**Background**

Mills, cement works and feed plants stack filled bags on pallets by hand. The work is heavy and dusty, and the bags keep coming for two shifts a day. These plants need a bag palletizing robot arm, delivered with its gripper and controls. It stands between an infeed conveyor and several pallet places. The maker is a machine builder with a foundry and a general machine shop.

**Goals**

- Carry 160 kg, gripper included, at a reach of 3,143 mm from the robot's vertical axis.
- Serve stations at any bearing round the robot.
- Build loads up to 2.0 m above the floor, on pallets 150 mm high.
- Handle porous paper and woven bags of up to 50 kg, 450 to 550 mm wide and 100 to 170 mm thick.
- Stack 400 bags an hour.
- Keep every bag flat on its way.
- Keep the bag held and the arm still if power or air fails.
- If one main motion runs away at full speed with the rated load, stop it mechanically and damage only renewable parts.

**Constraints**

- Volume: 600 a year.
- Footprint on the floor, controls included: 1.2 by 1.2 m.
- Mass: 2,400 kg at most.
- Supply: 400 V three-phase, 12 kW; air at 6 bar.
- Tool interface: ISO 9409-1-200-6-M12, so that users can fit other tools.
- Bags arrive on a conveyor with rollers of 50 mm at a pitch of 80 mm, open between the rollers.
- Indoors, 0 to 40 °C, with heavy dust; controls to IP54.
- The volume doesn't justify press or moulding dies for the maker's own pieces.
- Fitters work with a hoist and hand tools, and must reach the screws of the main joints with a torque wrench.

# The design

## Design decisions

**1. Work out the load cases.** A 50 kg bag and a gripper of about 65 kg make 115 kg, inside the 160 kg rating. 400 bags an hour leave 9 s a cycle. The worst cases are:
- full reach with 160 kg, for the drives
- a fast swing, for the gripper
- a runaway axis, for the stops

**2. Keep the hand level with rods.** The load hangs 255 mm ahead of the wrist pivot: 160 × 9.81 × 0.255 = 400 N m. A motor there could hold it, but a drive like the hand's turning drive weighs 24 kg, puts 0.3 kN m more on the forearm, and could tip a bag after a control fault. Two parallelograms do it without a drive. Their horns are 520 and 600 mm long, at angles that stay at least 16° from dead centre over the whole range. At the worst end the upper rod's lever is 600 × sin 16° = 165 mm, so that moment puts 2.4 kN into the rod. Four driven axes remain: waist (J1), lower arm (J2), forearm (J3) and flange (J4).

**3. Keep the forearm's drive on the turret.** At the elbow, its motor and reducer would add 95 kg at 1.22 m, or 1.1 kN m on J2. Instead it turns a 570 mm crank at the shoulder, and a rod works the forearm's tail. The rod is bowed so that it passes the shoulder at full reach.

**4. Set the links from the reach.** The shoulder lies 390 mm from the waist axis and 1,480 mm above the floor. Links of 1,220 and 1,300 mm, opened to 165°, span 2,498 mm. Adding 390 and 255 gives 3,143 mm.

**5. Balance the lower arm.** Gravity puts an estimated 7.4 kN m on J2, and a 5.5 kW motor through 171:1 holds 4.1. A larger drive would widen the shoulder, so a spring strut helps. With the arm level, two nested springs are compressed by 320 mm: 320 × 59 N/mm = 18.9 kN, at a lever of 0.25 m = 4.7 kN m. Nearer upright the springs pull less, so the drive has most to hold at about 55° forward: 7.4 × sin 55° − 2.3 = 3.8 kN m.

**6. Match the drives.**

| Axis | Need | Drive gives |
|---|---|---|
| J1 | about 7.0 kN m to accelerate at full reach | 30 × 151 × 0.82 = 3.7 kN m steadily, 12 at peak |
| J2 | about 3.8 kN m after balancing | 30 × 171 × 0.8 = 4.1 kN m; reducer 4.4 |
| J3 | about 2.7 kN m | 4.1 kN m; reducer 4.4 |
| J4 | about 10 kg m² of gripper and bag | 490 N m, or 49 rad/s² |

The reducers' own bearings carry the links. J1 is held near 7 kN m in normal work because a harder swing would tilt the J2 reducer's bearing beyond its estimated 8.8 kN m. The 35 N m brakes hold 35 × 171 = 6.0 kN m on J2 and J3.

**7. Give the waist a full turn and still stop it.** A fixed stop would cost the width of its lug. Here a lug on the turret pushes a dog that slides 72 mm each way at a radius of 350 mm. That is 11.6°, and lug and sleeve take up 9.7°, so the turn passes 180° both ways. After that a steel tube folds: 118 kN × 0.072 m = 8.5 kJ. Friction of the shoe brings this to an estimated 11 kJ, against 9.7 from the rated load. J2 and J3 meet steel cups, which can fold by about 28 mm: 118 kN × 0.028 m = 3.3 kJ. On its way down J3 has only 5° of room, or 2.1 kJ, against an estimated 1.8. A runaway drive may push on, though: 12 × 0.072 / 0.35 = 2.5 kJ more makes 12.2 against 11 on J1, and 11 × 0.087 = 1.0 more makes 2.8 against 2.1 on J3. J1's tube also brakes the arm with 118 × 0.35 = 41 kN m, where normal swings keep to 7 for the J2 reducer's bearing. J1 needs a longer, softer stop, J2 perhaps a stronger bearing, and J3 more room; these and J2's energy have to be worked out.

**8. Carry the bag from below.** Suction leaks through porous bags. Side clamps at a friction of 0.3 need 490 / (2 × 0.3) = 820 N a side at rest, on a soft bag. Two rakes of eight 14 mm stainless fingers, at the rollers' 80 mm pitch, swing in under it.
- Each 63 mm air cylinder pulls 1,680 N at a lever of 110 mm: 185 N m. With the finger bars at their closest, half the weight and press force at the finger tips asks 485 N × 0.225 m = 109 N m. The hardest move asks an estimated 172 with the bars 530 mm apart. At 480 mm, for the narrowest bags, it is at least 172 + 485 × 0.025 = 184, so the cylinders must grow to 80 mm: 2,720 N × 0.110 m = 299 N m.
- A plate presses the bag from above with 480 N. The opening is 188 mm, down to 88.
- The finger bars screw on in four places, 430 to 580 mm apart.
- Opening rakes dip their tips by up to 64 mm, so the arm must rise as it releases.

**9. Cast the links.** Their curved hollow forms with heavy bosses suit sand casting in ductile iron, and patterns suit 600 sets a year. The lower arm has 18 mm walls and the forearm 12. Elbow plate and wrist housing are A356 aluminium, because their mass rides on the arm. Castings get 2° of draft, and raised pads so that only seats are machined. The links' pivots run on paired taper roller bearings, with spacers ground for 2 kN of preload.

**10. Put the controller in the pedestal.** A separate cabinet would take floor beside the robot. This one slides between the legs. The 5 ohm braking resistor takes 385² / 5 = 29.6 kW and stands on its roof, which keeps that heat outside. Dust can burn on its hot elements, so a sealed IP54 resistor must replace it; its size and case temperature have to be worked out. Cables and one air hose rise through the hollow waist reducer and twist over 885 mm. Those for the wrist run on inside both arms. A rotary union takes air and signals through the flange.

## Making

- Links, pedestal, turret and motor plates: sand cast, then bored and faced.
- Pivot pins, elbow shaft and cable tubes: turned; journals and seal lands ground.
- Gears: hobbed, case-hardened, bores ground.
- Balancer can: seamless pipe with turned ends, welded through the wall.
- Gripper plates, covers and cabinet: laser-cut, some bent.
- Bought: motors, reducers, bearings, seals, cylinders, valves, amplifier and computer.

## Assembly and service

1. Anchor the pedestal. Fit stop dog, waist reducer, turret and waist motor. Each of the turret's 22 M16 screws has a straight way for a socket.
2. Hold the lower arm between the cheeks, push its reducer in from outside, and add motor plate and motor. Then do the same for the crank.
3. Fit forearm, drive rod and wrist.
4. Close the levelling rods' eyes on their pins on the bench, so that their caps need no pressing on the robot. From the left, slide in the upper rod, the elbow plate and the lower rod.
5. Hang the balancer, with its springs already drawn down.
6. Slide in the controller, fit the bellows and lay the harness.
7. Mount the gripper as one unit with six M12 screws. Close the cabinet.

Grease nipples serve the pivots. Gauge pins through reamed holes reset each axis. Crushed tubes and cups are renewed, and the pivots inspected, after an overrun.

## Check against the brief

| Target | Verdict |
|---|---|
| 160 kg at 3,143 mm | Reach met; load not shown: J2's 4.1 kN m is only 8% above an estimated 3.8, so that moment has to be worked out from the pieces' masses, then tested |
| Any bearing | Met: 180° each way |
| Loads to 2.0 m | Met: fingers at 2.0 m with the flange 2.83 m out |
| Bag sizes | Met: 88 to 188 mm thick, bars 430 to 580 mm apart |
| 50 kg bags | Missed with the narrowest: 172 of 185 N m is a thin margin, and bars 480 mm apart ask for at least 184 |
| 400 an hour | To be tested; a 90° swing at full reach takes about 1.8 s with the rated load, 2.2 with a radial bag: 90° at 60°/s is 1.5 s, and gaining and losing speed adds 0.7 |
| Bags flat | Met by the linkage; flexing to be tested |
| Power or air fails | Arm met by estimate: brakes hold 6.0 kN m against 3.8. Bag missed: check valves shut the air in, but may leak, so the finger cylinders must get spring-applied rod locks. Deck and press plate must be altered to make room for the longer, thicker cylinders, and a key must still reach the mounting screws beside them; that layout has to be worked out |
| Runaway | Missed: the stops of J1 and J3 fall short, and one corner may dent bearings; to be tested once the stops are reworked |
| Floor area | Met: 1,000 by 945 mm |
| Mass | Met: 2,005 kg budgeted; 6% more in all would still pass |
| Supply, tool flange | Met: 400 V, 6 bar; 200-6-M12. 12 kW not shown: the motors are rated 19 kW together, so the draw over a cycle has to be worked out |
| 600 a year | Met: own pieces are sand cast, machined, cut, bent or coiled, without press or moulding dies |
| Roller conveyor | Met: 14 mm fingers leave 8 mm a side in the 30 mm gaps |
| Torque wrench | Met: straight ways to the turret's 22 screws; the shoulder's are driven from outside |
| IP54, 40 °C | Missed by the braking resistor, whose guard is slotted; cabinet to be tested, as its air warms by about 13 K |

Trade-offs I accept, save where a change is named:
- With J2 near 50° and the forearm fully down, two stops are hit together, and the drive rod's bearings may dent. Bearings rated for both blows must go in; that load has to be worked out, and the rod's eyes may grow. Both arm axes running toward each other at full speed are not covered either.
- The balancer springs are meant for long life up to J2 = 82°, the full-reach pose. The outer one's stress then swings from about 65 to 500 MPa, still to be checked against its wire's fatigue limit. Beyond that they are for occasional use, about 100,000 strokes. The lowest layer can be laid 2.79 m out with J2 at 80°.
- A bag that lies radially is held lengthwise only by friction, so the controller swings it at 60°/s at most. At full reach that pulls with 50 × 1.047² × 3.143 = 172 N against 0.3 × (970 + 480) = 435 N of grip; 90°/s would pull with 387 N, and a bag could fly off. The limit holds at every reach, since the waist can turn faster further in.

The model below doesn't yet have the larger finger cylinders with their rod locks, the sealed braking resistor, the stronger drive rod bearings or the reworked stops, and I won't release it without them all.

design.py (build123d, millimetres) builds the pieces and their assembly, and ends with product, the parts list, where each made piece names the folder of its shop programs. Its other words: bodies: what moves as one, the first standing still; joins: how the copies of a body hold; joints: a tree, each at 0 in the pose drawn; stops: copies that meet at the end of a range; loops: pins that close a linkage; couples: gears, screws, belts and cables; followers: pushed along until they touch; springs: their two ends; order: each copy with the way it comes from, and how far; show: about six seconds of the product at work; stands: false if it is held, hung or bolted down; mounted: what a wall, door or bench holds; pushed: stays until it is moved on; yearly: how many are made in a year; spec: the ratings, loads, sizes and flows of such a product; drives: what moves each axis; tools: tool points with their payload; harnesses: wires and cables with their ends, holds and runs, cut to length; tolerances: datums, sizes and fits that matter, by piece. Part 1 of 5:

FILE: design.py
"""Four-axis bag palletizing robot, 160 kg, reach 3143, with its controller in the pedestal and a finger gripper.

The arm lies in the XZ plane. A link is drawn with X along it, Y across it in that plane and Z along its pivots.
A size called w is measured from the arm's middle plane toward its right, which is a link's +Z and the product's -y.
"""
import math
from collections import defaultdict, namedtuple
from functools import cache

from build123d import *


# ---------------------------------------------------------------- axes and linkage
SHOULDER_X, SHOULDER_Z = 390, 1480
LOWER_ARM, FOREARM, CRANK = 1220, 1300, 570
REAR_HORN, REAR_HORN_ANGLE = 520, 153
FRONT_HORN, FRONT_HORN_ANGLE = 600, 34
WRIST_X, FLANGE_DROP = 255, 160
ANCHOR_RISE = 256  # the balancer's anchor above J2
J1, J2, J3, J4 = -7, 22.5, -56, 12
J1_RANGE, J2_RANGE, J3_RANGE, J4_RANGE = (-180, 180), (-44, 100), (-118, 18), (-270, 270)
UPPER_ROD_W, LOWER_ROD_W, PLATE_W, BALANCER_W = -150, -260, -214, 337

DRAFT = 2  # degrees, on castings
SLOPE = math.tan(math.radians(DRAFT))
LEAD_IN = 1  # the chamfer of a seat, and of most turned edges
SLIP, SNUG, WIDE_SEAT = 0.04, 0.01, 0.1  # the play of a pilot and of an h6 journal, and of the wide seats of reducers and tool
TIGHT, PRESS = 0.03, 0.0016  # the interference of a roller bearing's outer ring (a ball bearing's rings have a third), and of a pressed piece for each mm of its diameter
RUBBER_FIT = 0.98  # the bore of a rubber sleeve, as a share of what it grips
UP, DOWN, AHEAD, BACK, PLUS_Y, MINUS_Y = (0, 0, 1), (0, 0, -1), (1, 0, 0), (-1, 0, 0), (0, 1, 0), (0, -1, 0)
PITCH = {3: 0.5, 4: 0.7, 5: 0.8, 6: 1, 8: 1.25, 10: 1.5, 12: 1.75, 16: 2, 20: 2.5}  # ISO 261
CLEARANCE = {3: 3.4, 4: 4.5, 5: 5.5, 6: 6.6, 8: 9, 10: 11, 12: 13.5, 16: 17.5, 20: 22}  # ISO 273
HEAD = {3: 5.5, 4: 7, 5: 8.5, 6: 10, 8: 13, 10: 16, 12: 18, 16: 24, 20: 30}  # ISO 4762
FLUSH_HEAD = {6: (13.44, 4, 2.5), 10: (22.4, 6, 4.4)}  # ISO 10642: diameter, key, depth of the socket
COUNTERSINK = {CLEARANCE[6]: 13.7, CLEARANCE[10]: 22.7}  # for ISO 10642, by the hole

# ---------------------------------------------------------------- bought drives and bearings
Bolts = namedtuple("Bolts", "count circle thread start")
Motor = namedtuple("Motor", "square spigot bolts shaft shaft_length key key_rise tip_thread body cap cover socket")
MAIN_MOTOR = Motor(174, 114.3, Bolts(4, 200, 12, 45), 35, 79, 10, 3.3, 8, 196, 94, 30, 40)
WRIST_MOTOR = Motor(130, 110, Bolts(4, 145, 8, 45), 24, 50, 8, 3.3, 6, 150, 58, 0, 26)
MOTOR_FLANGE, MOTOR_SPIGOT, SOCKET_RISE, END_WASHER = 18, 5, 14, 3

# Two-stage cycloidal reducers with their own main bearings and output seals; rings are the O-rings on the carrier
Reducer = namedtuple("Reducer", "flange thick body length spigot bolts carrier pilot out_bolts hollow hub hub_top ratio rings")
WAIST_REDUCER = Reducer(570, 40, 480, 115, 480, Bolts(24, 520, 16, 7.5), 380, 160, Bolts(12, 300, 16, 15), 104, 170, 28, 37, (120, 240, 330))
SHOULDER_REDUCER = Reducer(370, 28, 324, 135, 300, Bolts(16, 345, 12, 11.25), 270, 100, Bolts(12, 210, 16, 15), 0, 52, 0, 171, (120, 240))
WRIST_REDUCER = Reducer(222, 22, 182, 62, 182, Bolts(6, 205, 8, 15), 150, 70, Bolts(6, 100, 10, 30), 44, 84, 28, 32.5, (50,))
SPIGOT, PILOT = 8, 6  # heights of a case's spigot and a carrier's pilot
CORD, GROOVE_DEPTH, GROOVE_WIDTH = 3, 2.3, 4  # O-rings, squeezed by 20 to 23%

Gearing = namedtuple("Gearing", "module pinion wheel face pilot bolts bearing")
WAIST_GEARS = Gearing(2.5, 33, 135, 20, 120, Bolts(6, 146, 8, 0), 232)
WRIST_GEARS = Gearing(2, 36, 84, 16, 54, Bolts(6, 70, 6, 0), 285)
BACKLASH = 0.15

# Pairs of taper roller bearings (ISO 355), back to back in an eye of twice the half width, with DIN 3760 seals
# The inner rings slide onto their pin and are clamped against a spacer, which is ground to its eye for 2 kN of preload
Pivot = namedtuple("Pivot", "number bore outside width cup cone land seal half seat")
LINK_PIVOT = Pivot("32008", 40, 68, 19, 14.5, 19, 50, 8, 32, 28)
ROD_PIVOT = Pivot("30210", 50, 90, 21.75, 17, 20, 60, 8, 36, 32)
WRIST_PIVOT = Pivot("30211", 55, 100, 22.75, 18, 21, 70, 10, 50, 35)
ELBOW_PIVOT = Pivot("30216", 80, 140, 28.25, 22, 26, 100, 12, 102, 42)
SPHERICAL_BEARING = (40, 80, 23)  # 22208: one in each eye lets the balancer line itself up
LOCKNUT = {40: (58, 9), 50: (70, 11)}  # DIN 981 KM8 and KM10: outside, width
HORN_GRIP, EYE_GAP, EYE_SHOULDER, EYE_R, HORN_R = 50, 3, 4, 48, 56
PIN_BACK = HORN_GRIP + EYE_GAP + LINK_PIVOT.half  # from an eye's middle to its pin's flange
ELBOW_BOLTS = Bolts(6, 126, 10, 30)
PIN_FLANGE, ELBOW_FLANGE = 8, 14
PIN_SPIGOT, PIN_SCREW = 4, (10, 25)  # a link pin's flange is a plate, centred in the horn's bore; a countersunk screw draws the pin against it
CRANK_FORK, TAIL_FORK, WRIST_FORK, ELBOW_FORK = 65, 85, 88, 150  # half widths
FORK_GAP = 4
SHIM = (80, 100, 0.5)  # DIN 988; picked so that the trunnion clamps the elbow's inner rings
BIG_DOWEL, SMALL_DOWEL, TOOL_DOWEL = (16, 40), (8, 30), (12, 80)  # ISO 2338, or with a diamond head beside a reducer's pilot
DIAMOND_LAND, DIAMOND_WIDE, DIAMOND_PLAY = 0.2, 0.6, 0.1  # such a head's land and width as shares of its diameter, and its play
SHANK_OVER = {8: 0.02, 16: 0.03}  # ISO 286 p6
MASTERING = 10  # a gauge pin through two reamed holes sets an axis to a known angle

# ---------------------------------------------------------------- pedestal and turret
PEDESTAL_TOP, PEDESTAL_ACROSS, PEDESTAL_CORNER = 900, 830, 170
FOOT_X, FOOT_Y, FOOT_TOP = 1000, 945, 40
LEG_WALL = 20
LEG_ROWS = [(20, 416, 572, 108), (130, 425, 555, 100), (580, 425, 555, 100), (730, 392, 540, 106), (820, 325, 505, 114), (890, 285, 462, 116)]
LEG_LEDGE, LIFTING_PAD_AT, LIFTING_PAD = (830, 460), 290, (70, 5)
WAIST_SEAT, TUB_FLOOR, TUB_BOSS, TUB_COLLAR = 830, 30, 46, 130
DECK_BOSS_R, DECK_BOSS_ANGLE = 365, -20
DECK_HOLE_ROW, DECK_HOLES = 370, (60, 190)
DISC_R, DISC_TOP, DISC_RIM = 315, 1020, (290, 8)
DISC_BOTTOM = WAIST_SEAT + WAIST_REDUCER.length
WAIST_MOTOR_Z = 1055
J2_SEAT_W, J3_SEAT_W = 260, -175  # where the motor plates bear on the shoulder reducers
CHEEK_R, CHEEK, MOTOR_PLATE, MOTOR_PAD, MOTOR_PAD_R = 200, 34, 30, 55, 118
STRUTS = (62, 40)  # the thickness of the right and the left cheek under their reducers
PAD = 3  # a machined pad stands this far out of the cast face

# ---------------------------------------------------------------- hard stops, just beyond the ranges
OVERRUN = 1  # degrees; beyond it each crush cup has its stroke before any casting meets another
# J1: a lug on the turret pushes a dog along a slot in the deck, so that the turret has a full turn
# In an overrun a tube on the dog's shoe folds by 72 against the slot's end, at 118 kN. With the shoe's friction that takes 11 kJ; the rated load at full reach and speed brings 9.7
DOG_X, DOG_TRAVEL, DOG_LENGTH, DOG_PLAY = -350, 72, 110, 1
DOG_SHOE, DOG_NECK, DOG_SLEEVE = (60, 55), (42, 90), (40, 60, 36)  # width and top of shoe and neck; pin, outside and length of the sleeve
CRUSH_D, CRUSH_WALL, CRUSH_LENGTH, CRUSH_SEAT = 40, 3.5, 110, 5  # renewed after an overrun
STOP_SLOT = (DOG_SHOE[0] + DOG_PLAY, DOG_LENGTH + 2 * (DOG_TRAVEL + CRUSH_LENGTH - CRUSH_SEAT), 10.5)  # width, length, corner
STOP_BOSS, STOP_TOP, STOP_DEPTH, STOP_FLOOR = (120, 510, 40), PEDESTAL_TOP + 12, DOG_SHOE[1] + DOG_PLAY, 20
STOP_COVER, STOP_SCREWS, STOP_ROWS = 20, 42, (20, 60, 100, 220)  # the shoe's tail lifts the cover with 120 kN, between four M12
TURRET_LUG = (390, 30, 950, 1010)  # reach, half width, bottom, top
# J2 and J3: two lugs on each hub meet crush cups on a bridge between the cheeks; two more cups on the lower arm meet the crank and the forearm's tail
# A cup's wall folds in an overrun, and the cup is renewed after any hit
CrushCup = namedtuple("CrushCup", "d wall length")
SHOULDER_CUP, CRANK_CUP, TAIL_CUP = CrushCup(40, 3.5, 49), CrushCup(32, 2.9, 49), CrushCup(32, 2.4, 32)
CUP_FLOOR, CUP_SCREW, CUP_ROOM = 8, (8, 20), 7  # the room round a cup takes its folds
STOP_R, BRIDGE_R, LUG_R, LUG_WIDE, MASTERING_R, MASTERING_ANGLE = 200, (174, 228), 232, 44, 208, 7
STOP_ANGLES, STOP_W = (252, 296), (88, -12)  # the cups' rims about J2, from straight ahead; for lower arm and crank
BRIDGE_KEEL = [(-30, -262, 10), (25, -262, 10)]  # its lower corners, from J2
ARM_STOPS = [(CRANK_CUP, 383, 87, -24, 4), (TAIL_CUP, 811, 43, 46, -9)]  # x, y and w of the cup's seat, and its slope
SEAT_BACKING, SEAT_GUSSET = (28, 24), (76, 70, 24)  # the iron under those seats; length, depth and thickness of the first one's gusset
ROD_OFFSET = 44  # the lower levelling rod's shank lies this far outside its eyes, and passes the J3 motor in an overrun
J3_CLOCKING = 360 / SHOULDER_REDUCER.bolts.count  # the J3 drive is turned by one hole, so that its motor shows that rod a flat

# ---------------------------------------------------------------- links: rows of (x, y0, y1, half width)
LOWER_ARM_ROWS = [(60, -135, 135, 112), (260, -140, 112, 112), (450, -140, 78, 110), (680, -140, 51, 110), (850, -132, 56, 124), (990, -116, 76, 144), (1220, -96, 96, 144)]
FOREARM_ROWS = [(-570, -62, 64, 80), (-380, -28, 140, 88), (-200, -36, 218, 94), (0, -62, 266, 96), (110, -4, 272, 95), (220, 64, 268, 92), (400, 74, 244, 82),
                (700, 46, 198, 66), (1000, 10, 156, 52), (1170, -26, 124, 46), (1300, -60, 66, 44)]
CRANK_ROWS = [(40, -125, 135, 23), (200, -55, 126, 23), (340, 6, 138, 30), (450, -20, 108, 60), (570, -58, 58, 60)]
DRIVE_ROD_ROWS = [(0, -52, 52, 31), (140, 30, 122, 34), (290, 100, 192, 52), (610, 108, 202, 54), (930, 100, 192, 52), (1080, 30, 122, 34), (1220, -52, 52, 31)]
LOWER_ARM_WALL, FOREARM_WALL = 18, 12
LOWER_HUB_R, CRANK_HUB_R, ELBOW_R, ROD_EYE_R, WRIST_EYE_R = 160, 150, 102, 64, 72
LOWER_HUB_W, NECK_W = (60, J2_SEAT_W - SHOULDER_REDUCER.length), 20
CABLE_GROOVE = [(20, -100), (130, -68), (271, -68), (313, 34), (130, 58), (20, 110)]  # in the lower arm's neck
CRANK_HUB_W = (J3_SEAT_W + SHOULDER_REDUCER.length, 15)
CARRIER_SUNK = 18  # the counterbores of the screws that pass through a shoulder carrier
THROAT = 1085  # where the lower arm's fork begins
FRONT_THROAT, THROAT_R = 1005, 40  # where its front wall ends, and the radius into each cheek
LOWER_ARM_WINDOWS = [(470, 46, -190), (700, 46, -190), (905, 22, -20)]  # x, radius, and the y that they reach from the rear
LOWER_ARM_PORT, LOWER_ARM_PORT_D, END_WALL = Pos(299, -17, 20) * Rot(0, 0, -22.4) * Rot(0, 90, 0), 60, 13  # the cables go in square to the end wall
LOWER_ARM_RIB = (341, 355, 102, 86)  # across its back: from x, to x, y of its crest, half length
FOREARM_WINDOWS = [(-345, 125, 62), (425, 105, 42), (715, 100, 42), (995, 95, 40), (1165, 70, 40)]  # x, length, width: in the top
TAIL_WINDOW, FOREARM_PAD, FOREARM_PAD_HOLES = (-266, 110, 50), (-175, 234, 17), (-22, 22)  # underneath; x, y and slope of the equipment pad
LOWER_ARM_BARS, FOREARM_BAR = [(448, -45, 22), (690, -62, 22), (950, -80, 0)], (330, 188, 0)  # cast in, each with a finger for a cable tie
TIE_BAR, TIE_FINGER, TIE_AT = 16, 20, 22
PLATE_HALF, PLATE_MIDDLE_W, PLATE_HUB_R, PLATE_NIPPLE_W = 16, -205, 68, -239.5
FOREARM_PORT, FOREARM_POST, CABLE_POST_W = (830, 114), (985, 60), -106  # the wrist cables leave by the left wall
FOREARM_PORT_SIZE, FOREARM_GROMMET = (150, 50), Pos(*FOREARM_PORT, -53.6) * Rot(0, -2.7, 0)  # in the middle of that wall, which tapers

# ---------------------------------------------------------------- wrist: heights from its pivot
TOOL_FLANGE, FLANGE_SUNK = 30, 11
WRIST_SEAT = TOOL_FLANGE + WRIST_REDUCER.length - FLANGE_DROP
WRIST_TOP, WRIST_MOTOR_Y, BARREL_R, WRIST_PINION_ROOM = -1, 10, 124, 86
WRIST_POST, WRIST_RIB, WRIST_MASTERING = (175, 30), (134, 12), (117, 8)  # reach and half width of the rib; radius and size of its hole
# The levelling rod pulls beside the horn: a rib runs along the horn's left face, and a gusset joins its front foot to the gear case
HORN_RIB_ROWS = [(90, 8, 38, 13), (300, 8, 38, 32), (450, 9, 39, 40), (590, -20, 40, 40)]
HORN_GUSSET_ROWS = [(-120, 339, 361, 10), (14, 339, 361, 48)]
TOOL_BOLTS, TOOL_PILOT = Bolts(6, 200, 12, 0), 125  # ISO 9409-1-200-6-M12
UNION_BOLTS, UNION_PAD_R = Bolts(2, 82, 5, 0), 36
WAIST_TUBE, WRIST_TUBE = 100, 40
UNION_SPIGOT, UNION_KEY, UNION_KEYWAY = 28, 4, 15.8  # the wrist tube turns the rotary union by a key
WAIST_TUBE_SEAL, WRIST_TUBE_SEAL = (WAIST_TUBE, 120, 12), (WRIST_TUBE, 62, 7)

# ---------------------------------------------------------------- balancer
CAN_D, CAN_WALL, CAN_LENGTH, CAN_END, CAN_ROUND = 270, 8, 734, 19, 12
CAN_SPIGOT, CAN_SEAT, CAN_PLAY = 6, 255, 0.4  # an end plate's spigot enters a bored seat of the pipe, and backs the weld's root
WELD_BEVEL, WELD_LAND, WELD_GAP = 30, 1, 3  # a V of 60 degrees to ISO 9692-1; a lip on the plate sets the gap and melts with the root pass. The groove is drawn unfilled
EYE_FOOT, BALANCER_EYE_R = 85, 56  # from an eye's axis to its foot
BALANCER_ROD_D, BALANCER_ROD, SPRING_DISC = 40, 710, 24
ROD_FLATS, EYE_STUD = (36, 16, 36), 50  # across, and from the rod's end; an eye is tightened to 300 N m, which clamps its foot with 75 kN
Spring = namedtuple("Spring", "wire d coils free hand seat")
SPRING_STEP, SPRING_PLAY = 12, 2  # on foot and disc each spring has a step of its own, and the next step is its pilot
# Two nested springs of opposite hands, 10 apart a side and 9 from the can: 59 N/mm together, 2 to 21.5 kN
OUTER_SPRING, INNER_SPRING = Spring(24, 236, 9, 700, "right", 0), Spring(17, 168, 12.5, 676, "left", SPRING_STEP)
SPRING_GRADE = "51CrV4 to EN 10089, 1500 MPa"
JACKING_HOLES = Bolts(2, 180, 12, 0)  # two long screws in them push the rod out while the balancer is hung or taken off
GUIDE_D, GUIDE_BORE, GUIDE_LENGTH, GUIDE_NOSE = 64, 44, 320, 18  # holds a bush at each end, and grease between them
BUSH_D, BUSH_LENGTH, BUSH_GROOVE, WIPER_D, WIPER, GREASE_GAP = 50, 40, (4, 1.5), 52, 7, 6
BUSH_PLAY, BUSH_CLEAR = 0.15, 15  # a bush's own fit leaves 0.1 of its play; the lower one lies this far beyond the tube's fit in the foot

# ---------------------------------------------------------------- gripper: heights from the tool flange
ADAPTER, ADAPTER_BORE, DECK_X, DECK_Y, DECK = 45, 100, 500, 730, 15
DECK_UNDER = -ADAPTER - DECK
FRAME_Y, FRAME, FRAME_BOTTOM = 342, 15, -285  # the end frames' inner faces
FRAME_SCREWS, FRAME_DOWELS = (-200, 0, 200), (-150, 150)
SHAFT_X, SHAFT_Z, SHAFT_HEX, HUB_HEX = 230, -115, 30, 30.1
BALL_BEARING, BUSH_COLLAR = (40, 62, 12), 3  # 6908, sealed
SWING_ARM, HUB_HALF = 15, 28
ARM_LEG_X, ARM_LEG_HALF, ARM_KNEE = 105, 20, -160  # from the shaft: above the bag an arm cranks out, behind the widest place of the finger bar
CARRIER = 10  # a carrier at each end of the bar has a pair of holes for each place
BAR_PLACES = (0, 25, 50, 75)  # 430 to 580 between the bars, for bags 425 to 575 wide
BAR_X, BAR_Z, BAR_WIDE, BAR_HIGH = BAR_PLACES[2], -265, 30, 60  # the finger bar, from the shaft
ARM_Y = FRAME_Y - BUSH_COLLAR - SWING_ARM  # the arms' inner faces
BAR_HALF = ARM_Y - CARRIER
FINGERS, FINGER_PITCH, FINGER_D, FINGER_DROP, FINGER_BEND, TINE = 8, 80, 14, 100, 30, 225  # at the conveyor's roller pitch
# A cylinder holds its rake shut with 185 N m; a pressed bag of 50 kg asks 60 N m at rest and 172 N m in the hardest move
LEVER, LEVER_THICK, HANGER_THICK, LEVER_Y, FINGER_SWING, CLEVIS_PIN = 117, 15, 20, 140, 40, 16
AirCylinder = namedtuple("AirCylinder", "bore stroke square body rod stand_out")
FINGER_CYLINDER, PRESS_CYLINDER = AirCylinder(63, 80, 75, 201, 20, 37), AirCylinder(32, 100, 45, 194, 12, 26)  # ISO 15552
Clevis = namedtuple("Clevis", "reach wide slot")
REAR_CLEVIS, ROD_CLEVIS = Clevis(32, 51, 21), Clevis(64, 32, 16)  # ISO 15552 AB6 and ISO 8140
PRESS_Y, PRESS_HOLES, PRESS_PLATE = 240, 32.5, (260, 600, 5)
VALVE_AT, VALVE_SIZE, HOSE_HOLE = (-110, -215), (130, 90, 62), ((-60, -291), 24)
CHECK_PLATE = 12


# ---------------------------------------------------------------- places worked out from the sizes
def polar(radius, angle):
    return Vector(radius * math.cos(math.radians(angle)), radius * math.sin(math.radians(angle)))


def facing(at, way):
    """A place whose +Z points along way."""
    return Location(Plane(Vector(at), z_dir=Vector(way)))


def point(frame, *at):
    return (frame * Pos(*at)).position


def heading(frame, way=UP):
    return point(frame, *way) - frame.position


SIDE, FLIP = Location(Plane.XZ), Rot(180, 0, 0)
SHOULDER = Vector(SHOULDER_X, SHOULDER_Z)
ELBOW = SHOULDER + polar(LOWER_ARM, 90 - J2)
WRIST = ELBOW + polar(FOREARM, J3)
ANCHOR = SHOULDER + Vector(0, ANCHOR_RISE)
REAR_TIP, FRONT_TIP = polar(REAR_HORN, REAR_HORN_ANGLE), polar(FRONT_HORN, FRONT_HORN_ANGLE)
BALANCER_SPAN = (ELBOW - ANCHOR).length
SPRING_LENGTH = CAN_LENGTH + BALANCER_ROD + 2 * EYE_FOOT + CAN_END - CAN_SPIGOT - BALANCER_SPAN
WAIST_MOTOR_AT, WRIST_MOTOR_AT = (polar(g.module * (g.pinion + g.wheel) / 2, g.bearing) for g in (WAIST_GEARS, WRIST_GEARS))
WAIST_MOTOR_SEAT = Pos(WAIST_MOTOR_AT) * Pos(0, 0, WAIST_MOTOR_Z)
J2_SEAT, J3_SEAT = SIDE * Pos(SHOULDER) * Pos(0, 0, J2_SEAT_W), SIDE * Pos(SHOULDER) * Pos(0, 0, J3_SEAT_W) * FLIP * Rot(0, 0, J3_CLOCKING)  # +Z toward the motor
J4_AXIS = Pos(WRIST_X, 0, 0) * Rot(-90, 0, 0)  # in the wrist housing, +Z upward
WRIST_MOTOR_SEAT = J4_AXIS * Pos(WRIST_MOTOR_AT) * Pos(0, 0, WRIST_MOTOR_Y)
# The middles of the overhung eyes in the casting that carries the pin, +Z away from it
TURRET_EYE, ANCHOR_EYE = SIDE * Pos(SHOULDER + REAR_TIP) * Pos(0, 0, LOWER_ROD_W) * FLIP, Pos(0, ANCHOR_RISE, BALANCER_W - J2_SEAT_W)
PLATE_EYES = [Pos(REAR_TIP) * Pos(0, 0, LOWER_ROD_W) * FLIP, Pos(FRONT_TIP) * Pos(0, 0, UPPER_ROD_W)]
WRIST_EYE = Pos(FRONT_TIP) * Pos(0, 0, UPPER_ROD_W) * FLIP
LEVER_TIP = polar(LEVER, -90 - FINGER_SWING / 2)
CYLINDER_SPAN = REAR_CLEVIS.reach + FINGER_CYLINDER.body + FINGER_CYLINDER.stand_out + ROD_CLEVIS.reach
HANGER_X, HANGER_Z = SHAFT_X + LEVER_TIP.X - CYLINDER_SPAN, SHAFT_Z + LEVER_TIP.Y

# Cable stands: bent strips with a foot at their origin and a P-clip on the upright
STAND_THICK, STAND_WIDE, STAND_HOLES = 6, 70, ((0, -16), (0, 16))
Stand = namedtuple("Stand", "reach height")
ARM_STAND, CABINET_STAND = Stand(32, 220), Stand(32, 150)
TRUNK_CLIP, ARM_CLIP, HOSE_CLIP, CLIP_TAB = 28, 20, 12, 2.2
GROMMET_WALL, GROMMET_LIP = 3, 4
# Bare seats for the arms' earth leads, which leave toward +X
TURRET_EARTHS = [Pos(105, y, DISC_TOP + PAD) for y in (10, -30)]
ARM_EARTH, FOREARM_EARTH = Pos(235, 18, LOWER_HUB_W[0] - 8) * FLIP * Rot(0, 0, 30), Pos(1090, 30, -54) * FLIP * Rot(0, 0, -150)
ARM_STAND_AT = Pos(185, -84, DISC_TOP + PAD) * Rot(0, 0, 90)
TRUNK_COVER, TRUNK_COVER_BOLTS, TRUNK_GLAND = (156, 4), Bolts(3, 140, 5, 60), 50  # closes the J1 tube round the cables
TRUNK_COVER_AT = Pos(0, 0, DISC_TOP + PAD)
# The perforated bracket behind the right cheek: its X points upward and its Z to the left
BRACKET_AT, BRACKET, BRACKET_THICK = Location(Plane((120, -164, 1260), x_dir=UP, z_dir=PLUS_Y)), (140, 135, 40), 4
BRACKET_SCREWS, BRACKET_CLIP = [Pos(x, 54) for x in (15, 60)], Pos(95, -56)
ARM_CLIP_AT = (195, -36)


# ---------------------------------------------------------------- machined features, shared with the programs
Cut = namedtuple("Cut", "kind at way d depth")  # drill, sink, tap, tap through, ream, dowel (reamed blind), seat (a fit, with a lead-in) or pocket; way points into the metal


def cut(kind, frame, d, depth):
    """A hole down the -Z of frame, whose origin is on the face."""
    return [Cut(kind, frame.position, heading(frame, DOWN), d, depth)]


def circle_of(frame, bolts):
    return [frame * Pos(polar(bolts.circle / 2, bolts.start + 360 * k / bolts.count)) for k in range(bolts.count)]


def tapped(frames, thread, depth, kind="tap"):
    return [c for frame in frames for c in cut(kind, frame, thread, depth)]


def drilled(frames, thread, depth, sunk=0):
    """Clearance holes, counterbored by sunk."""
    bores = [c for frame in frames for c in cut("pocket", frame, HEAD[thread] + 2, sunk)] if sunk else []
    return bores + [c for frame in frames for c in cut("drill", frame, CLEARANCE[thread], depth)]


def both_faces(frame, half):
    return [frame * Pos(0, 0, half), frame * FLIP * Pos(0, 0, half)]


def cone_back(pivot):
    """From an eye's middle to the back of an inner ring."""
    return pivot.half - pivot.seat + pivot.width


def grease_cuts(frames, depth):
    return tapped(frames, 6, 8) + [c for frame in frames for c in cut("drill", frame, 5, depth)]


def radial(radius, angle, z=0):
    """A place on a round face, +Z outward."""
    return facing(polar(radius, angle) + Vector(0, 0, z), polar(1, angle))


def eye_cuts(frame, pivot):
    """Two bearing seats and the shoulder between them."""
    faces = both_faces(frame, pivot.half)
    return [c for face in faces for c in cut("pocket", face, pivot.outside - 2 * EYE_SHOULDER, min(pivot.half + 1, pivot.seat + 18)) + cut("seat", face, pivot.outside - TIGHT, pivot.seat)]


def fork_cuts(frame, pivot, half):
    return [c for face in both_faces(frame, half) for c in cut("seat", face, pivot.land, half - pivot.half - FORK_GAP + 1)]


def pin_bolts(pivot):
    return Bolts(3, pivot.land + 18, 6, 90)


def pinned_fork_cuts(frame, pivot, half):
    """The pin's head is screwed to the left cheek."""
    return fork_cuts(frame, pivot, half) + tapped(circle_of(both_faces(frame, half)[1], pin_bolts(pivot)), 6, 15)


def pin_face(eye):
    return eye * Pos(0, 0, -PIN_BACK) * FLIP


def horn_cuts(eye):
    return cut("seat", pin_face(eye), LINK_PIVOT.land, HORN_GRIP + 1) + tapped(circle_of(pin_face(eye), pin_bolts(LINK_PIVOT)), 6, 14)


def motor_cuts(seat, motor):
    return cut("seat", seat, motor.spigot, MOTOR_SPIGOT + 3) + tapped(circle_of(seat, motor.bolts), motor.bolts.thread, motor.bolts.thread + 8)


def hub_cuts(face):
    """For a shoulder reducer's carrier, which bears on face."""
    bolts = SHOULDER_REDUCER.out_bolts
    return cut("seat", face, SHOULDER_REDUCER.pilot, PILOT + 2) + tapped(circle_of(face, bolts), bolts.thread, 31)


def corners(x, y, z=0):
    return [Pos(a * x, b * y, z) for a in (1, -1) for b in (1, -1)]


def dowel_at(bolts, z):
    """On the bolt circle, between two screws."""
    return Pos(bolts.circle / 2, 0, z)


CABINET_FEET, PEDESTAL_EARTH = [Pos(x, y, FOOT_TOP + PAD) for x in (90, -90) for y in (422, -340)], Pos(0, -440, FOOT_TOP)
ANCHOR_HOLES = [at * FLIP for at in corners(460, 235) + corners(255, 433)]
LIFTING_PADS = corners(LIFTING_PAD_AT, LIFTING_PAD_AT, PEDESTAL_TOP + LIFTING_PAD[1])
DECK_BOSS = Pos(polar(DECK_BOSS_R, DECK_BOSS_ANGLE)) * Pos(0, 0, STOP_TOP)  # the casting rests on this and on the stop's boss while its feet are faced
STOP_FACE = Pos(DOG_X, 0, STOP_TOP)
STOP_COVER_SCREWS = [at for y in STOP_ROWS for at in corners(STOP_SCREWS, y)]
# Grease goes in at each reducer's output end, passes its discs and bearings, and leaves by a plug beside the motor
WAIST_INLET, WAIST_OUTLET = Pos(0, -WAIST_REDUCER.out_bolts.circle / 2, WAIST_SEAT - TUB_BOSS) * FLIP, Pos(135, 70, DISC_TOP + PAD)
SHOULDER_INLET, SHOULDER_OUTLET = radial(SHOULDER_REDUCER.body / 2, 0, 13 - SHOULDER_REDUCER.length), Pos(-138, 0, MOTOR_PLATE)
WRIST_INLET, WRIST_OUTLET = radial(WRIST_REDUCER.body / 2, 105, 12 - WRIST_REDUCER.length), J4_AXIS * Pos(76, -18, WRIST_TOP + PAD)
PEDESTAL_CUTS = [
    *cut("seat", Pos(0, 0, WAIST_SEAT), WAIST_REDUCER.pilot, 2 * PILOT),
    *tapped(circle_of(Pos(0, 0, WAIST_SEAT), WAIST_REDUCER.out_bolts), 16, 31),
    *cut("dowel", dowel_at(WAIST_REDUCER.out_bolts, WAIST_SEAT), BIG_DOWEL[0], BIG_DOWEL[1] / 2),
    *grease_cuts([WAIST_INLET], TUB_BOSS), *cut("dowel", DECK_BOSS, MASTERING, 20),
    *[c for at in ANCHOR_HOLES for c in cut("drill", at, 24, FOOT_TOP)],
    *tapped([Pos(0, 0, -FOOT_TOP - PAD) * at * FLIP for at in CABINET_FEET], 10, FOOT_TOP + 2 * PAD, "tap through"),
    *tapped([PEDESTAL_EARTH], 6, 12),
    *tapped(LIFTING_PADS, 20, 35, "tap through"),
    *tapped([STOP_FACE * at for at in STOP_COVER_SCREWS], 12, 24),
    *tapped([at for along in DECK_HOLES for at in corners(along, DECK_HOLE_ROW, PEDESTAL_TOP) + corners(DECK_HOLE_ROW, along, PEDESTAL_TOP)[:2]], 10, 12),  # for optional blocks that narrow the range of J1
]

TURRET_SUNK, DRIVER_WAY = 20, (28, 700)  # over each screw a straight way for a socket and its extension, fluted into the cheeks
# 22 of the case's 24 screws: one place lies under the J1 pinion, and one inside the right cheek
TURRET_SCREWS = [at for k, at in enumerate(circle_of(Pos(0, 0, DISC_TOP - TURRET_SUNK), WAIST_REDUCER.bolts)) if k not in (15, 20)]
PAD_SCREWS = [at for at in TURRET_SCREWS if (Vector(at.position.X, at.position.Y) - WAIST_MOTOR_AT).length < MOTOR_PAD_R + 18]
DISC_SCREWS = [at for at in TURRET_SCREWS if at not in PAD_SCREWS]
SPOT_FACES = [c for at in DISC_SCREWS for c in cut("pocket", at * Pos(0, 0, PAD), HEAD[16] + 2, PAD)]
CHEEK_FACES = [seat * Pos(0, 0, -SHOULDER_REDUCER.thick) for seat in (J2_SEAT, J3_SEAT)]
RIGHT_W, LEFT_W = J2_SEAT_W - SHOULDER_REDUCER.thick - CHEEK / 2, J3_SEAT_W + SHOULDER_REDUCER.thick + CHEEK / 2
SHOULDER_AXIS = SIDE * Pos(SHOULDER)
BRIDGE_SEATS = [SHOULDER_AXIS * Rot(0, 0, angle) * facing((STOP_R, side * SHOULDER_CUP.length, w), (0, -side, 0)) for angle, side in zip(STOP_ANGLES, (1, -1)) for w in STOP_W]
CUP_THREAD = CUP_SCREW[0], CUP_SCREW[1] - CUP_FLOOR + 2
# The faces of a hub's lugs, from its link's X
ARM_LUGS = (STOP_ANGLES[0] - OVERRUN - 90 + J2_RANGE[0], STOP_ANGLES[1] + OVERRUN - 90 + J2_RANGE[1])
CRANK_LUGS = (STOP_ANGLES[0] - OVERRUN - 180 - J3_RANGE[1], STOP_ANGLES[1] + OVERRUN - 180 - J3_RANGE[0])
ARM_MASTERING, CRANK_MASTERING = (Pos(polar(MASTERING_R, lugs[0] - MASTERING_ANGLE)) for lugs in (ARM_LUGS, CRANK_LUGS))  # in line with the cheeks' holes at J2 = 0 and J3 = 0
ARM_LUG_W, CRANK_LUG_W = (LOWER_HUB_W[0] + PAD, 114), (CRANK_HUB_W[0] + 5, CRANK_HUB_W[1] - 2)
MOTOR_PLATE_CUTS = [*cut("seat", FLIP, SHOULDER_REDUCER.spigot + WIDE_SEAT, SPIGOT + 2), *motor_cuts(Pos(0, 0, MOTOR_PAD), MAIN_MOTOR),
                    *drilled(circle_of(Pos(0, 0, MOTOR_PLATE), SHOULDER_REDUCER.bolts), 12, MOTOR_PLATE), *grease_cuts([SHOULDER_OUTLET], 22)]
TURRET_HOLES = drilled([at * Pos(0, 0, DISC_BOTTOM - at.position.Z) * FLIP for at in TURRET_SCREWS], 16, DISC_TOP - TURRET_SUNK + PAD - DISC_BOTTOM)
TURRET_CUTS = [
    *cut("seat", Pos(0, 0, DISC_BOTTOM) * FLIP, WAIST_REDUCER.spigot + WIDE_SEAT, SPIGOT + 2),
    *cut("dowel", dowel_at(WAIST_REDUCER.bolts, DISC_BOTTOM) * FLIP, BIG_DOWEL[0], BIG_DOWEL[1] / 2 + 1),
    *cut("seat", TRUNK_COVER_AT, *WAIST_TUBE_SEAL[1:]), *tapped(circle_of(TRUNK_COVER_AT, TRUNK_COVER_BOLTS), 5, 10),
    *[c for at in PAD_SCREWS for c in cut("pocket", at * Pos(0, 0, WAIST_MOTOR_Z - at.position.Z), HEAD[16] + 2, WAIST_MOTOR_Z - at.position.Z)],
    *motor_cuts(WAIST_MOTOR_SEAT, MAIN_MOTOR),
    *[c for face in CHEEK_FACES for c in cut("seat", face, SHOULDER_REDUCER.body + WIDE_SEAT, CHEEK + 1) + tapped(circle_of(face, SHOULDER_REDUCER.bolts), 12, 25)],
    *horn_cuts(TURRET_EYE),
    *grease_cuts([WAIST_OUTLET], 28),
    *tapped([ARM_STAND_AT * Pos(*hole) for hole in STAND_HOLES] + [BRACKET_AT * at for at in BRACKET_SCREWS] + TURRET_EARTHS, 6, 12),
    *tapped(BRIDGE_SEATS, *CUP_THREAD),
    *cut("ream", Pos(DECK_BOSS_R, 0, TURRET_LUG[2]) * FLIP, MASTERING, TURRET_LUG[3] - TURRET_LUG[2]),
    *cut("ream", SHOULDER_AXIS * Rot(0, 0, 90) * ARM_MASTERING * Pos(0, 0, RIGHT_W + 14), MASTERING, STRUTS[0]),
    *cut("ream", SHOULDER_AXIS * Rot(0, 0, 180) * CRANK_MASTERING * Pos(0, 0, LEFT_W - 12) * FLIP, MASTERING, STRUTS[1]),
]
LOWER_HUB_FACE, CRANK_HUB_FACE = Pos(0, 0, LOWER_HUB_W[1]), Pos(0, 0, CRANK_HUB_W[0]) * FLIP
ELBOW_FACES = both_faces(Pos(LOWER_ARM, 0), ELBOW_FORK)
ARM_CLIP_FACE = Pos(*ARM_CLIP_AT, LOWER_HUB_W[0] - 8) * FLIP
ARM_SEATS = CRANK_SEAT, TAIL_SEAT = [Pos(*at) * Rot(0, 0, slope) * Rot(-90, 0, 0) for _, *at, slope in ARM_STOPS]
LOWER_ARM_CUTS = [
    *hub_cuts(LOWER_HUB_FACE),
    *fork_cuts(Pos(LOWER_ARM, 0), ELBOW_PIVOT, ELBOW_FORK),
    *tapped([at for face in ELBOW_FACES for at in circle_of(face, ELBOW_BOLTS)], 10, 19),
    *tapped([ARM_CLIP_FACE, ARM_EARTH], 6, 12), *tapped(ARM_SEATS, *CUP_THREAD),
    *cut("dowel", ARM_MASTERING * Pos(0, 0, ARM_LUG_W[1]), MASTERING, 20),
]
CRANK_CUTS = hub_cuts(CRANK_HUB_FACE) + pinned_fork_cuts(Pos(CRANK, 0), ROD_PIVOT, CRANK_FORK) + cut("dowel", CRANK_MASTERING * Pos(0, 0, CRANK_LUG_W[0]) * FLIP, MASTERING, 20)


def rod_nipples(length, radius):
    """Every pivot has a grease nipple"""
    return [radial(radius, 180), Pos(length, 0) * radial(radius, 0)]


DRIVE_ROD_NIPPLES = rod_nipples(LOWER_ARM, ROD_EYE_R - 2)
DRIVE_ROD_CUTS = eye_cuts(Pos(), ROD_PIVOT) + eye_cuts(Pos(LOWER_ARM, 0), ROD_PIVOT) + grease_cuts(DRIVE_ROD_NIPPLES, 22)
ELBOW_NIPPLE_W = ELBOW_PIVOT.half - ELBOW_PIVOT.seal - 4
FOREARM_NIPPLES = [*(radial(ELBOW_R - SLOPE * ELBOW_NIPPLE_W, -40, side * ELBOW_NIPPLE_W) for side in (1, -1)), Pos(FOREARM, 0) * radial(WRIST_EYE_R, -60)]
FOREARM_CLIP_FACE, WRIST_CLIP_FACE = (Pos(*at, CABLE_POST_W) * FLIP for at in (FOREARM_POST, WRIST_POST))
FOREARM_PAD_AT = Pos(*FOREARM_PAD[:2]) * Rot(0, 0, FOREARM_PAD[2])
FOREARM_CUTS = [*pinned_fork_cuts(Pos(-CRANK, 0), ROD_PIVOT, TAIL_FORK), *eye_cuts(Pos(), ELBOW_PIVOT), *eye_cuts(Pos(FOREARM, 0), WRIST_PIVOT), *tapped([FOREARM_CLIP_FACE], 6, 12),
                *tapped([FOREARM_EARTH], 6, FOREARM_WALL + 2 * PAD, "tap through"), *grease_cuts(FOREARM_NIPPLES, 30), *tapped([FOREARM_PAD_AT * facing((x, 0, 0), PLUS_Y) for x in FOREARM_PAD_HOLES], 12, 23, "tap through")]
PLATE_NIPPLE = radial(PLATE_HUB_R - SLOPE * (PLATE_MIDDLE_W - PLATE_NIPPLE_W), 270, PLATE_NIPPLE_W)
PLATE_CUTS = eye_cuts(Pos(0, 0, PLATE_W), ROD_PIVOT) + [c for eye in PLATE_EYES for c in horn_cuts(eye)] + grease_cuts([PLATE_NIPPLE], 23)
WRIST_UNDER, UNION_SEAT = J4_AXIS * Pos(0, 0, WRIST_SEAT) * FLIP, J4_AXIS * Pos(0, 0, WRIST_MOTOR_Y)
WRIST_CASE_SCREWS = [at * FLIP for at in circle_of(WRIST_UNDER * FLIP, WRIST_REDUCER.bolts)]
WRIST_CUTS = [
    *pinned_fork_cuts(Pos(), WRIST_PIVOT, WRIST_FORK), *horn_cuts(WRIST_EYE),
    *cut("seat", WRIST_UNDER, WRIST_REDUCER.spigot + WIDE_SEAT, SPIGOT + 2), *tapped(WRIST_CASE_SCREWS, 8, 20),
    *cut("pocket", WRIST_MOTOR_SEAT, WRIST_PINION_ROOM, 64), *motor_cuts(WRIST_MOTOR_SEAT, WRIST_MOTOR),
    *cut("pocket", UNION_SEAT, WRIST_TUBE + 6, 28), *cut("seat", UNION_SEAT, WRIST_TUBE_SEAL[1], 12), *tapped(circle_of(UNION_SEAT, UNION_BOLTS), 5, 12),
    *grease_cuts([WRIST_OUTLET], 20), *tapped([WRIST_CLIP_FACE], 6, 12),
    *cut("ream", J4_AXIS * Pos(WRIST_MASTERING[0], 0, WRIST_TOP + PAD), WRIST_MASTERING[1], WRIST_TOP + PAD - WRIST_SEAT),
]


def levelling_rod_cuts(length):
    return eye_cuts(Pos(), LINK_PIVOT) + eye_cuts(Pos(length, 0), LINK_PIVOT) + grease_cuts(rod_nipples(length, EYE_R), 19)


# ---------------------------------------------------------------- modelling helpers
ON_FACE = (Align.CENTER, Align.CENTER, Align.MIN)


def outline(points, plane=Plane.XY):
    """A face through corners (x, y) or (x, y, radius)."""
    with BuildSketch(plane) as sketch:
        area = sum(a[0] * b[1] - a[1] * b[0] for a, b in zip(points, points[1:] + points[:1]))
        Polygon(*[p[:2] for p in (points if area > 0 else points[::-1])], align=None)
        for x, y, radius in (p for p in points if len(p) > 2 and p[2]):
            fillet(sketch.vertices().sort_by_distance((x, y, 0))[0], radius)
    return sketch.sketch


def spun(points):
    """A solid of revolution about Z through corners (r, z) or (r, z, radius)."""
    with BuildPart() as solid:
        revolve(outline(points, Plane.XZ), Axis.Z)
    return solid.part


def drum(d, z0, z1, bore=0):
    return spun([(bore / 2, z0), (d / 2, z0), (d / 2, z1), (bore / 2, z1)])


def prism(points, z0, z1):
    with BuildPart() as solid:
        extrude(outline(points, Plane.XY.offset(z0)), z1 - z0, dir=UP)
    return solid.part


def block(x0, x1, y0, y1, z0, z1, radius=0):
    return prism([(x0, y0, radius), (x1, y0, radius), (x1, y1, radius), (x0, y1, radius)], z0, z1)


def boss(radius, z0, z1, stock=0, parting=None, edge=4):
    """A cast boss, drafted from the parting, with stock for facing on both ends."""
    parting = (z0 + z1) / 2 if parting is None else parting
    r0, r1 = radius - SLOPE * (parting - z0), radius - SLOPE * (z1 - parting)
    side = [(r0, z0, edge), (radius, parting), (r1, z1, edge)]
    if stock:
        side = [(r0 - edge - 1, z0 - stock), (r0 - edge, z0), *side, (r1 - edge, z1), (r1 - edge - 1, z1 + stock)]
    return spun([(0, z0 - stock), *side, (0, z1 + stock)])


def pad(radius, depth, stock=0):
    """A drafted pad whose face is at z = 0 and whose foot is sunk in the casting."""
    return spun([(0, -depth), (radius + SLOPE * depth, -depth), (radius - SLOPE * stock, stock), (0, stock)])


def plinth(x, y, radius, depth, stock=0):
    """The same, oblong."""
    with BuildPart() as solid:
        with BuildSketch(Plane.XY.offset(-depth)):
            RectangleRounded(x + 2 * SLOPE * depth, y + 2 * SLOPE * depth, radius)
        extrude(amount=depth + stock, taper=DRAFT)
    return solid.part

def stop_lugs(angles, z0, z1, parting):
    """A hub's two lugs, with their faces at the angles."""
    with BuildPart() as lugs:
        for angle, side in zip(angles, (-1, 1)):
            shape = [(120, 0), (LUG_R, 0, 6), (LUG_R, side * LUG_WIDE, 14), (100, side * 2 * LUG_WIDE)]
            for z in (z0, z1):
                extrude(Rot(0, 0, angle) * outline(shape, Plane.XY.offset(parting)), z - parting, taper=DRAFT)
    return lugs.part


def horn_boss(eye, stock, parting=None):
    return eye * boss(HORN_R, -PIN_BACK, HORN_GRIP - PIN_BACK, stock, parting)


def web(points, z0, z1, edge=5):
    """A cast wall with rounded edges, drafted from its middle."""
    with BuildPart() as wall:
        extrude(outline([(*p, edge + 4)[:3] for p in points], Plane.XY.offset((z0 + z1) / 2)), (z1 - z0) / 2, taper=DRAFT)
        fillet(wall.edges().group_by(Axis.Z)[-1], edge)
        mirror(about=Plane.XY.offset((z0 + z1) / 2))
    return wall.part


def row_at(rows, x):
    """The row at x, on curves that pass through the rows and never overshoot them."""
    rates = [[(v - u) / (b[0] - a[0]) for u, v in zip(a, b)] for a, b in zip(rows, rows[1:])]
    slopes = [rates[0], *([2 * p * q / (p + q) if p * q > 0 else 0 for p, q in zip(a, b)] for a, b in zip(rates, rates[1:])), rates[-1]]
    k = min(max(sum(row[0] <= x for row in rows) - 1, 0), len(rows) - 2)
    h = rows[k + 1][0] - rows[k][0]
    t = (x - rows[k][0]) / h
    return [(1 + 2 * t) * (1 - t) ** 2 * a + t * (1 - t) ** 2 * h * p + t * t * (3 - 2 * t) * b + t * t * (t - 1) * h * q for a, b, p, q in zip(rows[k], rows[k + 1], slopes[k], slopes[k + 1])]


@cache
def lofted(rows, corner, wall, start, end):
    count = max(round((end - start) / 55), 13)
    with BuildPart() as body:
        for k in sorted([*range(count + 1), 0.35, count - 0.35]):
            x, y0, y1, half = row_at(rows, start + (end - start) * k / count)
            y0, y1, half = y0 + wall, y1 - wall, half - wall
            lean = SLOPE * half
            section = [(y1, 0), (y1 - lean, half, corner), (y0 + lean, half, corner), (y0, 0), (y0 + lean, -half, corner), (y1 - lean, -half, corner)]
            add(outline(section, Plane.YZ.offset(x)))
        loft()
    return body.part


def limb(rows, corner, wall=0, span=None):
    """A flowing box section along X, drafted from z = 0; with wall, the room inside it."""
    return lofted(tuple(rows), corner, wall, *(span or (rows[0][0], rows[-1][0])))


def rib(rows, side):
    """One half of a limb, which stands on z = 0."""
    with BuildPart() as half:
        add(limb(rows, 6))
        split(bisect_by=Plane.XY, keep=side)
    return half.part


def slot_along_y(x, length, width, y0, y1):
    with BuildPart() as opening:
        with BuildSketch(Plane.XZ.offset(-y1)), Locations((x, 0)):
            SlotOverall(length, width) if length > width else Circle(width / 2)
        extrude(amount=y1 - y0)
    return opening.part


@cache
def cutter(kind, d, depth):
    r = d / 2
    if kind == "tap":
        core, tip = r - PITCH[d] / 2, depth + 3 * PITCH[d]
        return spun([(0, -0.5), (r, -0.5), (r, depth), (core, depth), (core, tip), (0, tip + 0.6 * core)])
    if kind == "dowel":
        return drum(d, -0.5, depth + 0.6 * r)
    if kind == "sink":
        return spun([(0, -0.5), (COUNTERSINK[d] / 2 + 0.5, -0.5), (r, COUNTERSINK[d] / 2 - r), (r, depth), (0, depth)])
    if kind == "seat":
        return spun([(0, -0.5), (r + LEAD_IN + 0.5, -0.5), (r, LEAD_IN), (r, depth), (0, depth)])
    return drum(d, -0.5, depth)


def machine(cuts):
    """Takes the cuts out of the piece that is being built."""
    for kind in ("seat", "pocket", "ream", "dowel", "drill", "sink", "tap", "tap through"):
        if tools := [facing(c.at, c.way) * cutter(c.kind, c.d, c.depth) for c in cuts if c.kind == kind]:
            add(tools, mode=Mode.SUBTRACT)


def machined(blank, cuts):
    with BuildPart() as piece:
        add(blank)
        machine(cuts)
    return piece.part


def hexagon(across, z0, z1):
    return prism([tuple(polar(across / math.sqrt(3), 60 * k))[:2] for k in range(6)], z0, z1)


def octagon(across, corner, radius=0):
    a, b = across / 2, across / 2 - corner
    return [(x, y, radius) for x, y in ((a, b), (b, a), (-b, a), (-a, b), (-a, -b), (-b, -a), (b, -a), (a, -b))]


# ---------------------------------------------------------------- castings
def pedestal_casting(stock=0):
    """A deck with a tub for the J1 reducer, on four channel legs that stand on a floor frame."""
    _, _, outer, half = LEG_ROWS[1]
    ledge, back = LEG_LEDGE
    channel = [(50, 280), (50, outer - LEG_WALL, 30), (690, outer - LEG_WALL, 400), (ledge - LEG_WALL, 490, 15), (ledge - LEG_WALL, back - LEG_WALL, 10), (872, back - LEG_WALL, 10), (872, 280)]
    with BuildPart() as leg:
        add(limb(LEG_ROWS, 30))
        add([prism(channel, LEG_WALL - half, half - LEG_WALL), block(ledge, ledge + 100, back, back + 100, -150, 150, 10)], mode=Mode.SUBTRACT)
    with BuildPart() as pedestal:
        extrude(outline(octagon(PEDESTAL_ACROSS, PEDESTAL_CORNER, 40), Plane.XY.offset(PEDESTAL_TOP - 75)), 75, taper=DRAFT)
        fillet(pedestal.edges().group_by(Axis.Z)[-1], 12)
        add(prism(octagon(PEDESTAL_ACROSS - 2 * LEG_WALL, PEDESTAL_CORNER - 10, 30), PEDESTAL_TOP - 80, PEDESTAL_TOP - 24), mode=Mode.SUBTRACT)
        add([Rot(0, 0, angle) * Rot(0, -90, 0) * leg.part for angle in (45, 135, 225, 315)])
        floor, low, ring = WAIST_SEAT - TUB_FLOOR, WAIST_SEAT - TUB_BOSS, WAIST_REDUCER.out_bolts.circle / 2
        add(spun([(0, low), (TUB_COLLAR / 2, low, 2), (TUB_COLLAR / 2, floor, 2), (ring - 30, floor, 5), (ring - 25, low, 5), (ring + 25, low, 5), (ring + 30, floor, 5),
                  (266, floor, 20), (270, PEDESTAL_TOP - 10), (0, PEDESTAL_TOP - 10)]))
        add(spun([(0, WAIST_SEAT - PAD), (246, WAIST_SEAT - PAD, 5), (249, PEDESTAL_TOP + 1), (0, PEDESTAL_TOP + 1)]), mode=Mode.SUBTRACT)
        add(Pos(0, 0, WAIST_SEAT) * pad(WAIST_REDUCER.carrier / 2 - 2, 10, stock))
        add(drum(WAIST_TUBE, low - 10, WAIST_SEAT + 10), mode=Mode.SUBTRACT)
        add([at * Rot(0, 0, 45) * plinth(LIFTING_PAD[0], LIFTING_PAD[0], 8, 10) for at in LIFTING_PADS])
        add([DECK_BOSS * pad(18, 45), STOP_FACE * plinth(*STOP_BOSS, STOP_DEPTH + STOP_FLOOR, stock)])
        with BuildSketch(Plane(STOP_FACE).offset(PAD)):
            RectangleRounded(*(size - 2 * PAD for size in STOP_SLOT[:2]), STOP_SLOT[2] - PAD)
        extrude(amount=-STOP_DEPTH, taper=DRAFT, mode=Mode.SUBTRACT)
        with BuildSketch(Plane.XY.offset(PAD)):
            RectangleRounded(FOOT_X, FOOT_Y, 50)
            RectangleRounded(820, 480, 120, mode=Mode.SUBTRACT)
        extrude(amount=FOOT_TOP - PAD)
        add([at * pad(28, 10, stock) for at in ANCHOR_HOLES] + [at * FLIP * pad(70, 10, stock) for at in corners(360, 350)])
        add([at * pad(18, 10) for at in CABINET_FEET])
    return pedestal.part


def make_pedestal():
    with BuildPart() as pedestal:
        add(pedestal_casting())
        with BuildSketch(Plane(STOP_FACE)):
            RectangleRounded(*STOP_SLOT)
        extrude(amount=-STOP_DEPTH, mode=Mode.SUBTRACT)
        machine(PEDESTAL_CUTS)
    return pedestal.part


def turret_casting(stock=0):
    """A disc over the J1 gears, and two cheeks joined by a bowl; the left cheek runs back to the levelling horn."""
    x, z, _ = SHOULDER + REAR_TIP
    right = [(0, 990), (205, 990), (535, 1355), (390, 1480), (205, 1530), (130, 1200, 300)]
    left = [(-262, 990), (268, 990), (545, 1365), (390, 1668), (150, 1640, 300), (-110, 1640), (-140, 1290, 300)]
    strut = [(70, 985), (262, 985), (538, 1362), (390, 1480), (205, 1420), (228, 1180, 100)]
    window = [(-70, 1200, 50), (215, 1200, 40), (150, 1420, 150), (150, 1560, 60), (-45, 1560, 50)]
    column = [(-190, 990), (-130, 990), (-96, 1285, 300), (-70, 1650, 20), (-122, 1650, 20), (-150, 1295, 300)]
    horn = [(-136, 1440), (-100, 1440), (x + 50, z - 10), (x - 50, z + 5)]
    rear, front = ([(*tuple(polar(r, angle) + polar(side * SHOULDER_CUP.length, angle + 90))[:2], 3) for r in BRIDGE_R] for angle, side in zip(STOP_ANGLES, (1, -1)))
    (rim, rise), (reach, half, low, high) = DISC_RIM, TURRET_LUG
    with BuildPart() as bowl:
        for wall, mode in ((0, Mode.ADD), (24, Mode.SUBTRACT)):
            for middle, level, radius in ((-18, DISC_TOP - 22, 308), (130, 1180, 304)):
                with BuildSketch(Plane.XY.offset(level)), Locations((middle, 0)):
                    Circle(radius - wall)
            loft(mode=mode)
        add(block(60, 500, -RIGHT_W, -LEFT_W, DISC_BOTTOM, 1200), mode=Mode.INTERSECT)
    with BuildPart() as turret:
        add(SIDE * web(left, LEFT_W - 12, LEFT_W + 12))
        add(SIDE * prism(window, LEFT_W - 20, LEFT_W + 20), mode=Mode.SUBTRACT)
        add(SIDE * web(column, LEFT_W - 60, LEFT_W + 14, 10))
        add(SIDE * web(horn, LOWER_ROD_W + 40, LOWER_ROD_W + 82))
        add(SIDE * web(strut, LEFT_W - 8, LEFT_W - 12 + STRUTS[1]))
        add(SIDE * web(right, RIGHT_W + 14 - STRUTS[0], RIGHT_W + 14))
        add(spun([(0, DISC_BOTTOM - stock), (287, DISC_BOTTOM - stock), (288, DISC_BOTTOM + PAD), (DISC_R, DISC_BOTTOM + PAD, 4),
                  (DISC_R - 2, DISC_TOP + rise, 10), (rim + 3, DISC_TOP + rise, 4), (rim, DISC_TOP), (0, DISC_TOP)]))
        add([bowl.part, SHOULDER_AXIS * prism(rear + BRIDGE_KEEL + front[::-1], LEFT_W, RIGHT_W), block(rim, reach, -half, half, low, high, 6)])
        for face, thick in zip(CHEEK_FACES, STRUTS):
            add([face * boss(CHEEK_R, -thick - 8, -1, edge=3), face * pad(SHOULDER_REDUCER.flange / 2 + 2, 5, stock)])
            add([face * drum(SHOULDER_REDUCER.body - 8, -CHEEK - 5, 10), face * drum(SHOULDER_REDUCER.body + 5, -thick - 15, -CHEEK)], mode=Mode.SUBTRACT)
        add(horn_boss(TURRET_EYE, stock))
        add(WAIST_MOTOR_SEAT * pad(MOTOR_PAD_R, 50, stock))  # passes over the stop dog
        add([TRUNK_COVER_AT * pad(TRUNK_COVER[0] / 2 + 2, 10, stock), ARM_STAND_AT * pad(32, 10, stock)] + [at * pad(10, 10, stock) for at in (WAIST_OUTLET, *TURRET_EARTHS)])
        add([BRACKET_AT * at * pad(11, 10) for at in BRACKET_SCREWS])
        add([at * drum(DRIVER_WAY[0], PAD, DRIVER_WAY[1]) for at in DISC_SCREWS], mode=Mode.SUBTRACT)
        # The grease chamber of the J1 gears
        mouth = WAIST_REDUCER.spigot / 2 - 4
        add(spun([(0, DISC_BOTTOM - 10), (mouth, DISC_BOTTOM - 10), (mouth - 2, DISC_TOP - 17, 8), (85, DISC_TOP - 17), (83, DISC_TOP - 14), (54, DISC_TOP - 14), (54, DISC_TOP + 20), (0, DISC_TOP + 20)]), mode=Mode.SUBTRACT)
        add(WAIST_MOTOR_SEAT * drum(100, -98, 10), mode=Mode.SUBTRACT)
    return turret.part


def make_turret():
    return machined(turret_casting(), TURRET_CUTS + TURRET_HOLES + SPOT_FACES)


def motor_plate_casting(stock=0, ear=False):
    """Closes a shoulder reducer's grease chamber and carries its motor; the ear anchors the balancer."""
    with BuildPart() as plate:
        add(boss(SHOULDER_REDUCER.flange / 2 + 4, 0, MOTOR_PLATE, stock, edge=3))
        add(Pos(0, 0, MOTOR_PAD) * pad(MOTOR_PAD_R, 32, stock))
        add(spun([(MOTOR_PAD_R + 0.5, MOTOR_PLATE + 20), (MOTOR_PAD_R + 1.2, MOTOR_PLATE - 2), (130, MOTOR_PLATE - 2), (131, MOTOR_PLATE + 20)]), mode=Mode.SUBTRACT)
        if ear:
            add(web([(-105, 135), (105, 135), (48, ANCHOR_RISE + 15), (-48, ANCHOR_RISE + 15)], PAD, MOTOR_PLATE - PAD))
            add(horn_boss(ANCHOR_EYE, stock, MOTOR_PLATE / 2 - ANCHOR_EYE.position.Z))
        mouth = SHOULDER_REDUCER.spigot / 2 - 4
        add(spun([(0, -10), (mouth + 1, -10), (mouth, SPIGOT + 5, 3), (51, SPIGOT + 5), (50, MOTOR_PLATE / 2), (52, MOTOR_PAD + 10), (0, MOTOR_PAD + 10)]), mode=Mode.SUBTRACT)
    return plate.part


def make_j2_motor_plate():
    return machined(motor_plate_casting(ear=True), MOTOR_PLATE_CUTS + horn_cuts(ANCHOR_EYE))


def make_j3_motor_plate():
    return machined(motor_plate_casting(), MOTOR_PLATE_CUTS)


def crank_notch(grown=0):
    """Where the foot of the lower arm gives way to the crank. It leaves a neck, a channel 92 deep, that blends into the box."""
    with BuildPart() as notch:
        add(prism([(-10, -170), (225 + grown, -170), (365 + grown, 170), (-10, 170)], -150, 150 if grown else NECK_W))
        fillet(notch.edges().group_by(Axis.Z)[-1].sort_by(Axis.X)[-1], 25)
    return notch.part


def cable_groove():
    with BuildPart() as groove:
        add(prism([(*p, 14) for p in CABLE_GROOVE], -20, LOWER_HUB_W[0] + PAD))
        fillet(groove.edges().group_by(Axis.Z)[-1], 10)
    return groove.part


def elbow_gap(grown=0):
    """The gap of the lower arm's fork, scooped at the rear for the forearm's tail."""
    half = ELBOW_PIVOT.half + FORK_GAP + 3 * grown
    return prism([(985, -170), (1370, -170), (1370, 140), (760 - 3 * grown, 140), (830 - 3 * grown, 54), (THROAT, -23 - grown), (THROAT, -70)], -half, half)


def front_throat():
    """The lower arm's front wall ends square, and sweeps into the cheeks of the fork."""
    half = ELBOW_PIVOT.half + FORK_GAP
    return Rot(90, 0, 0) * block(FRONT_THROAT, LOWER_ARM, -half, half, 70, 170, THROAT_R)
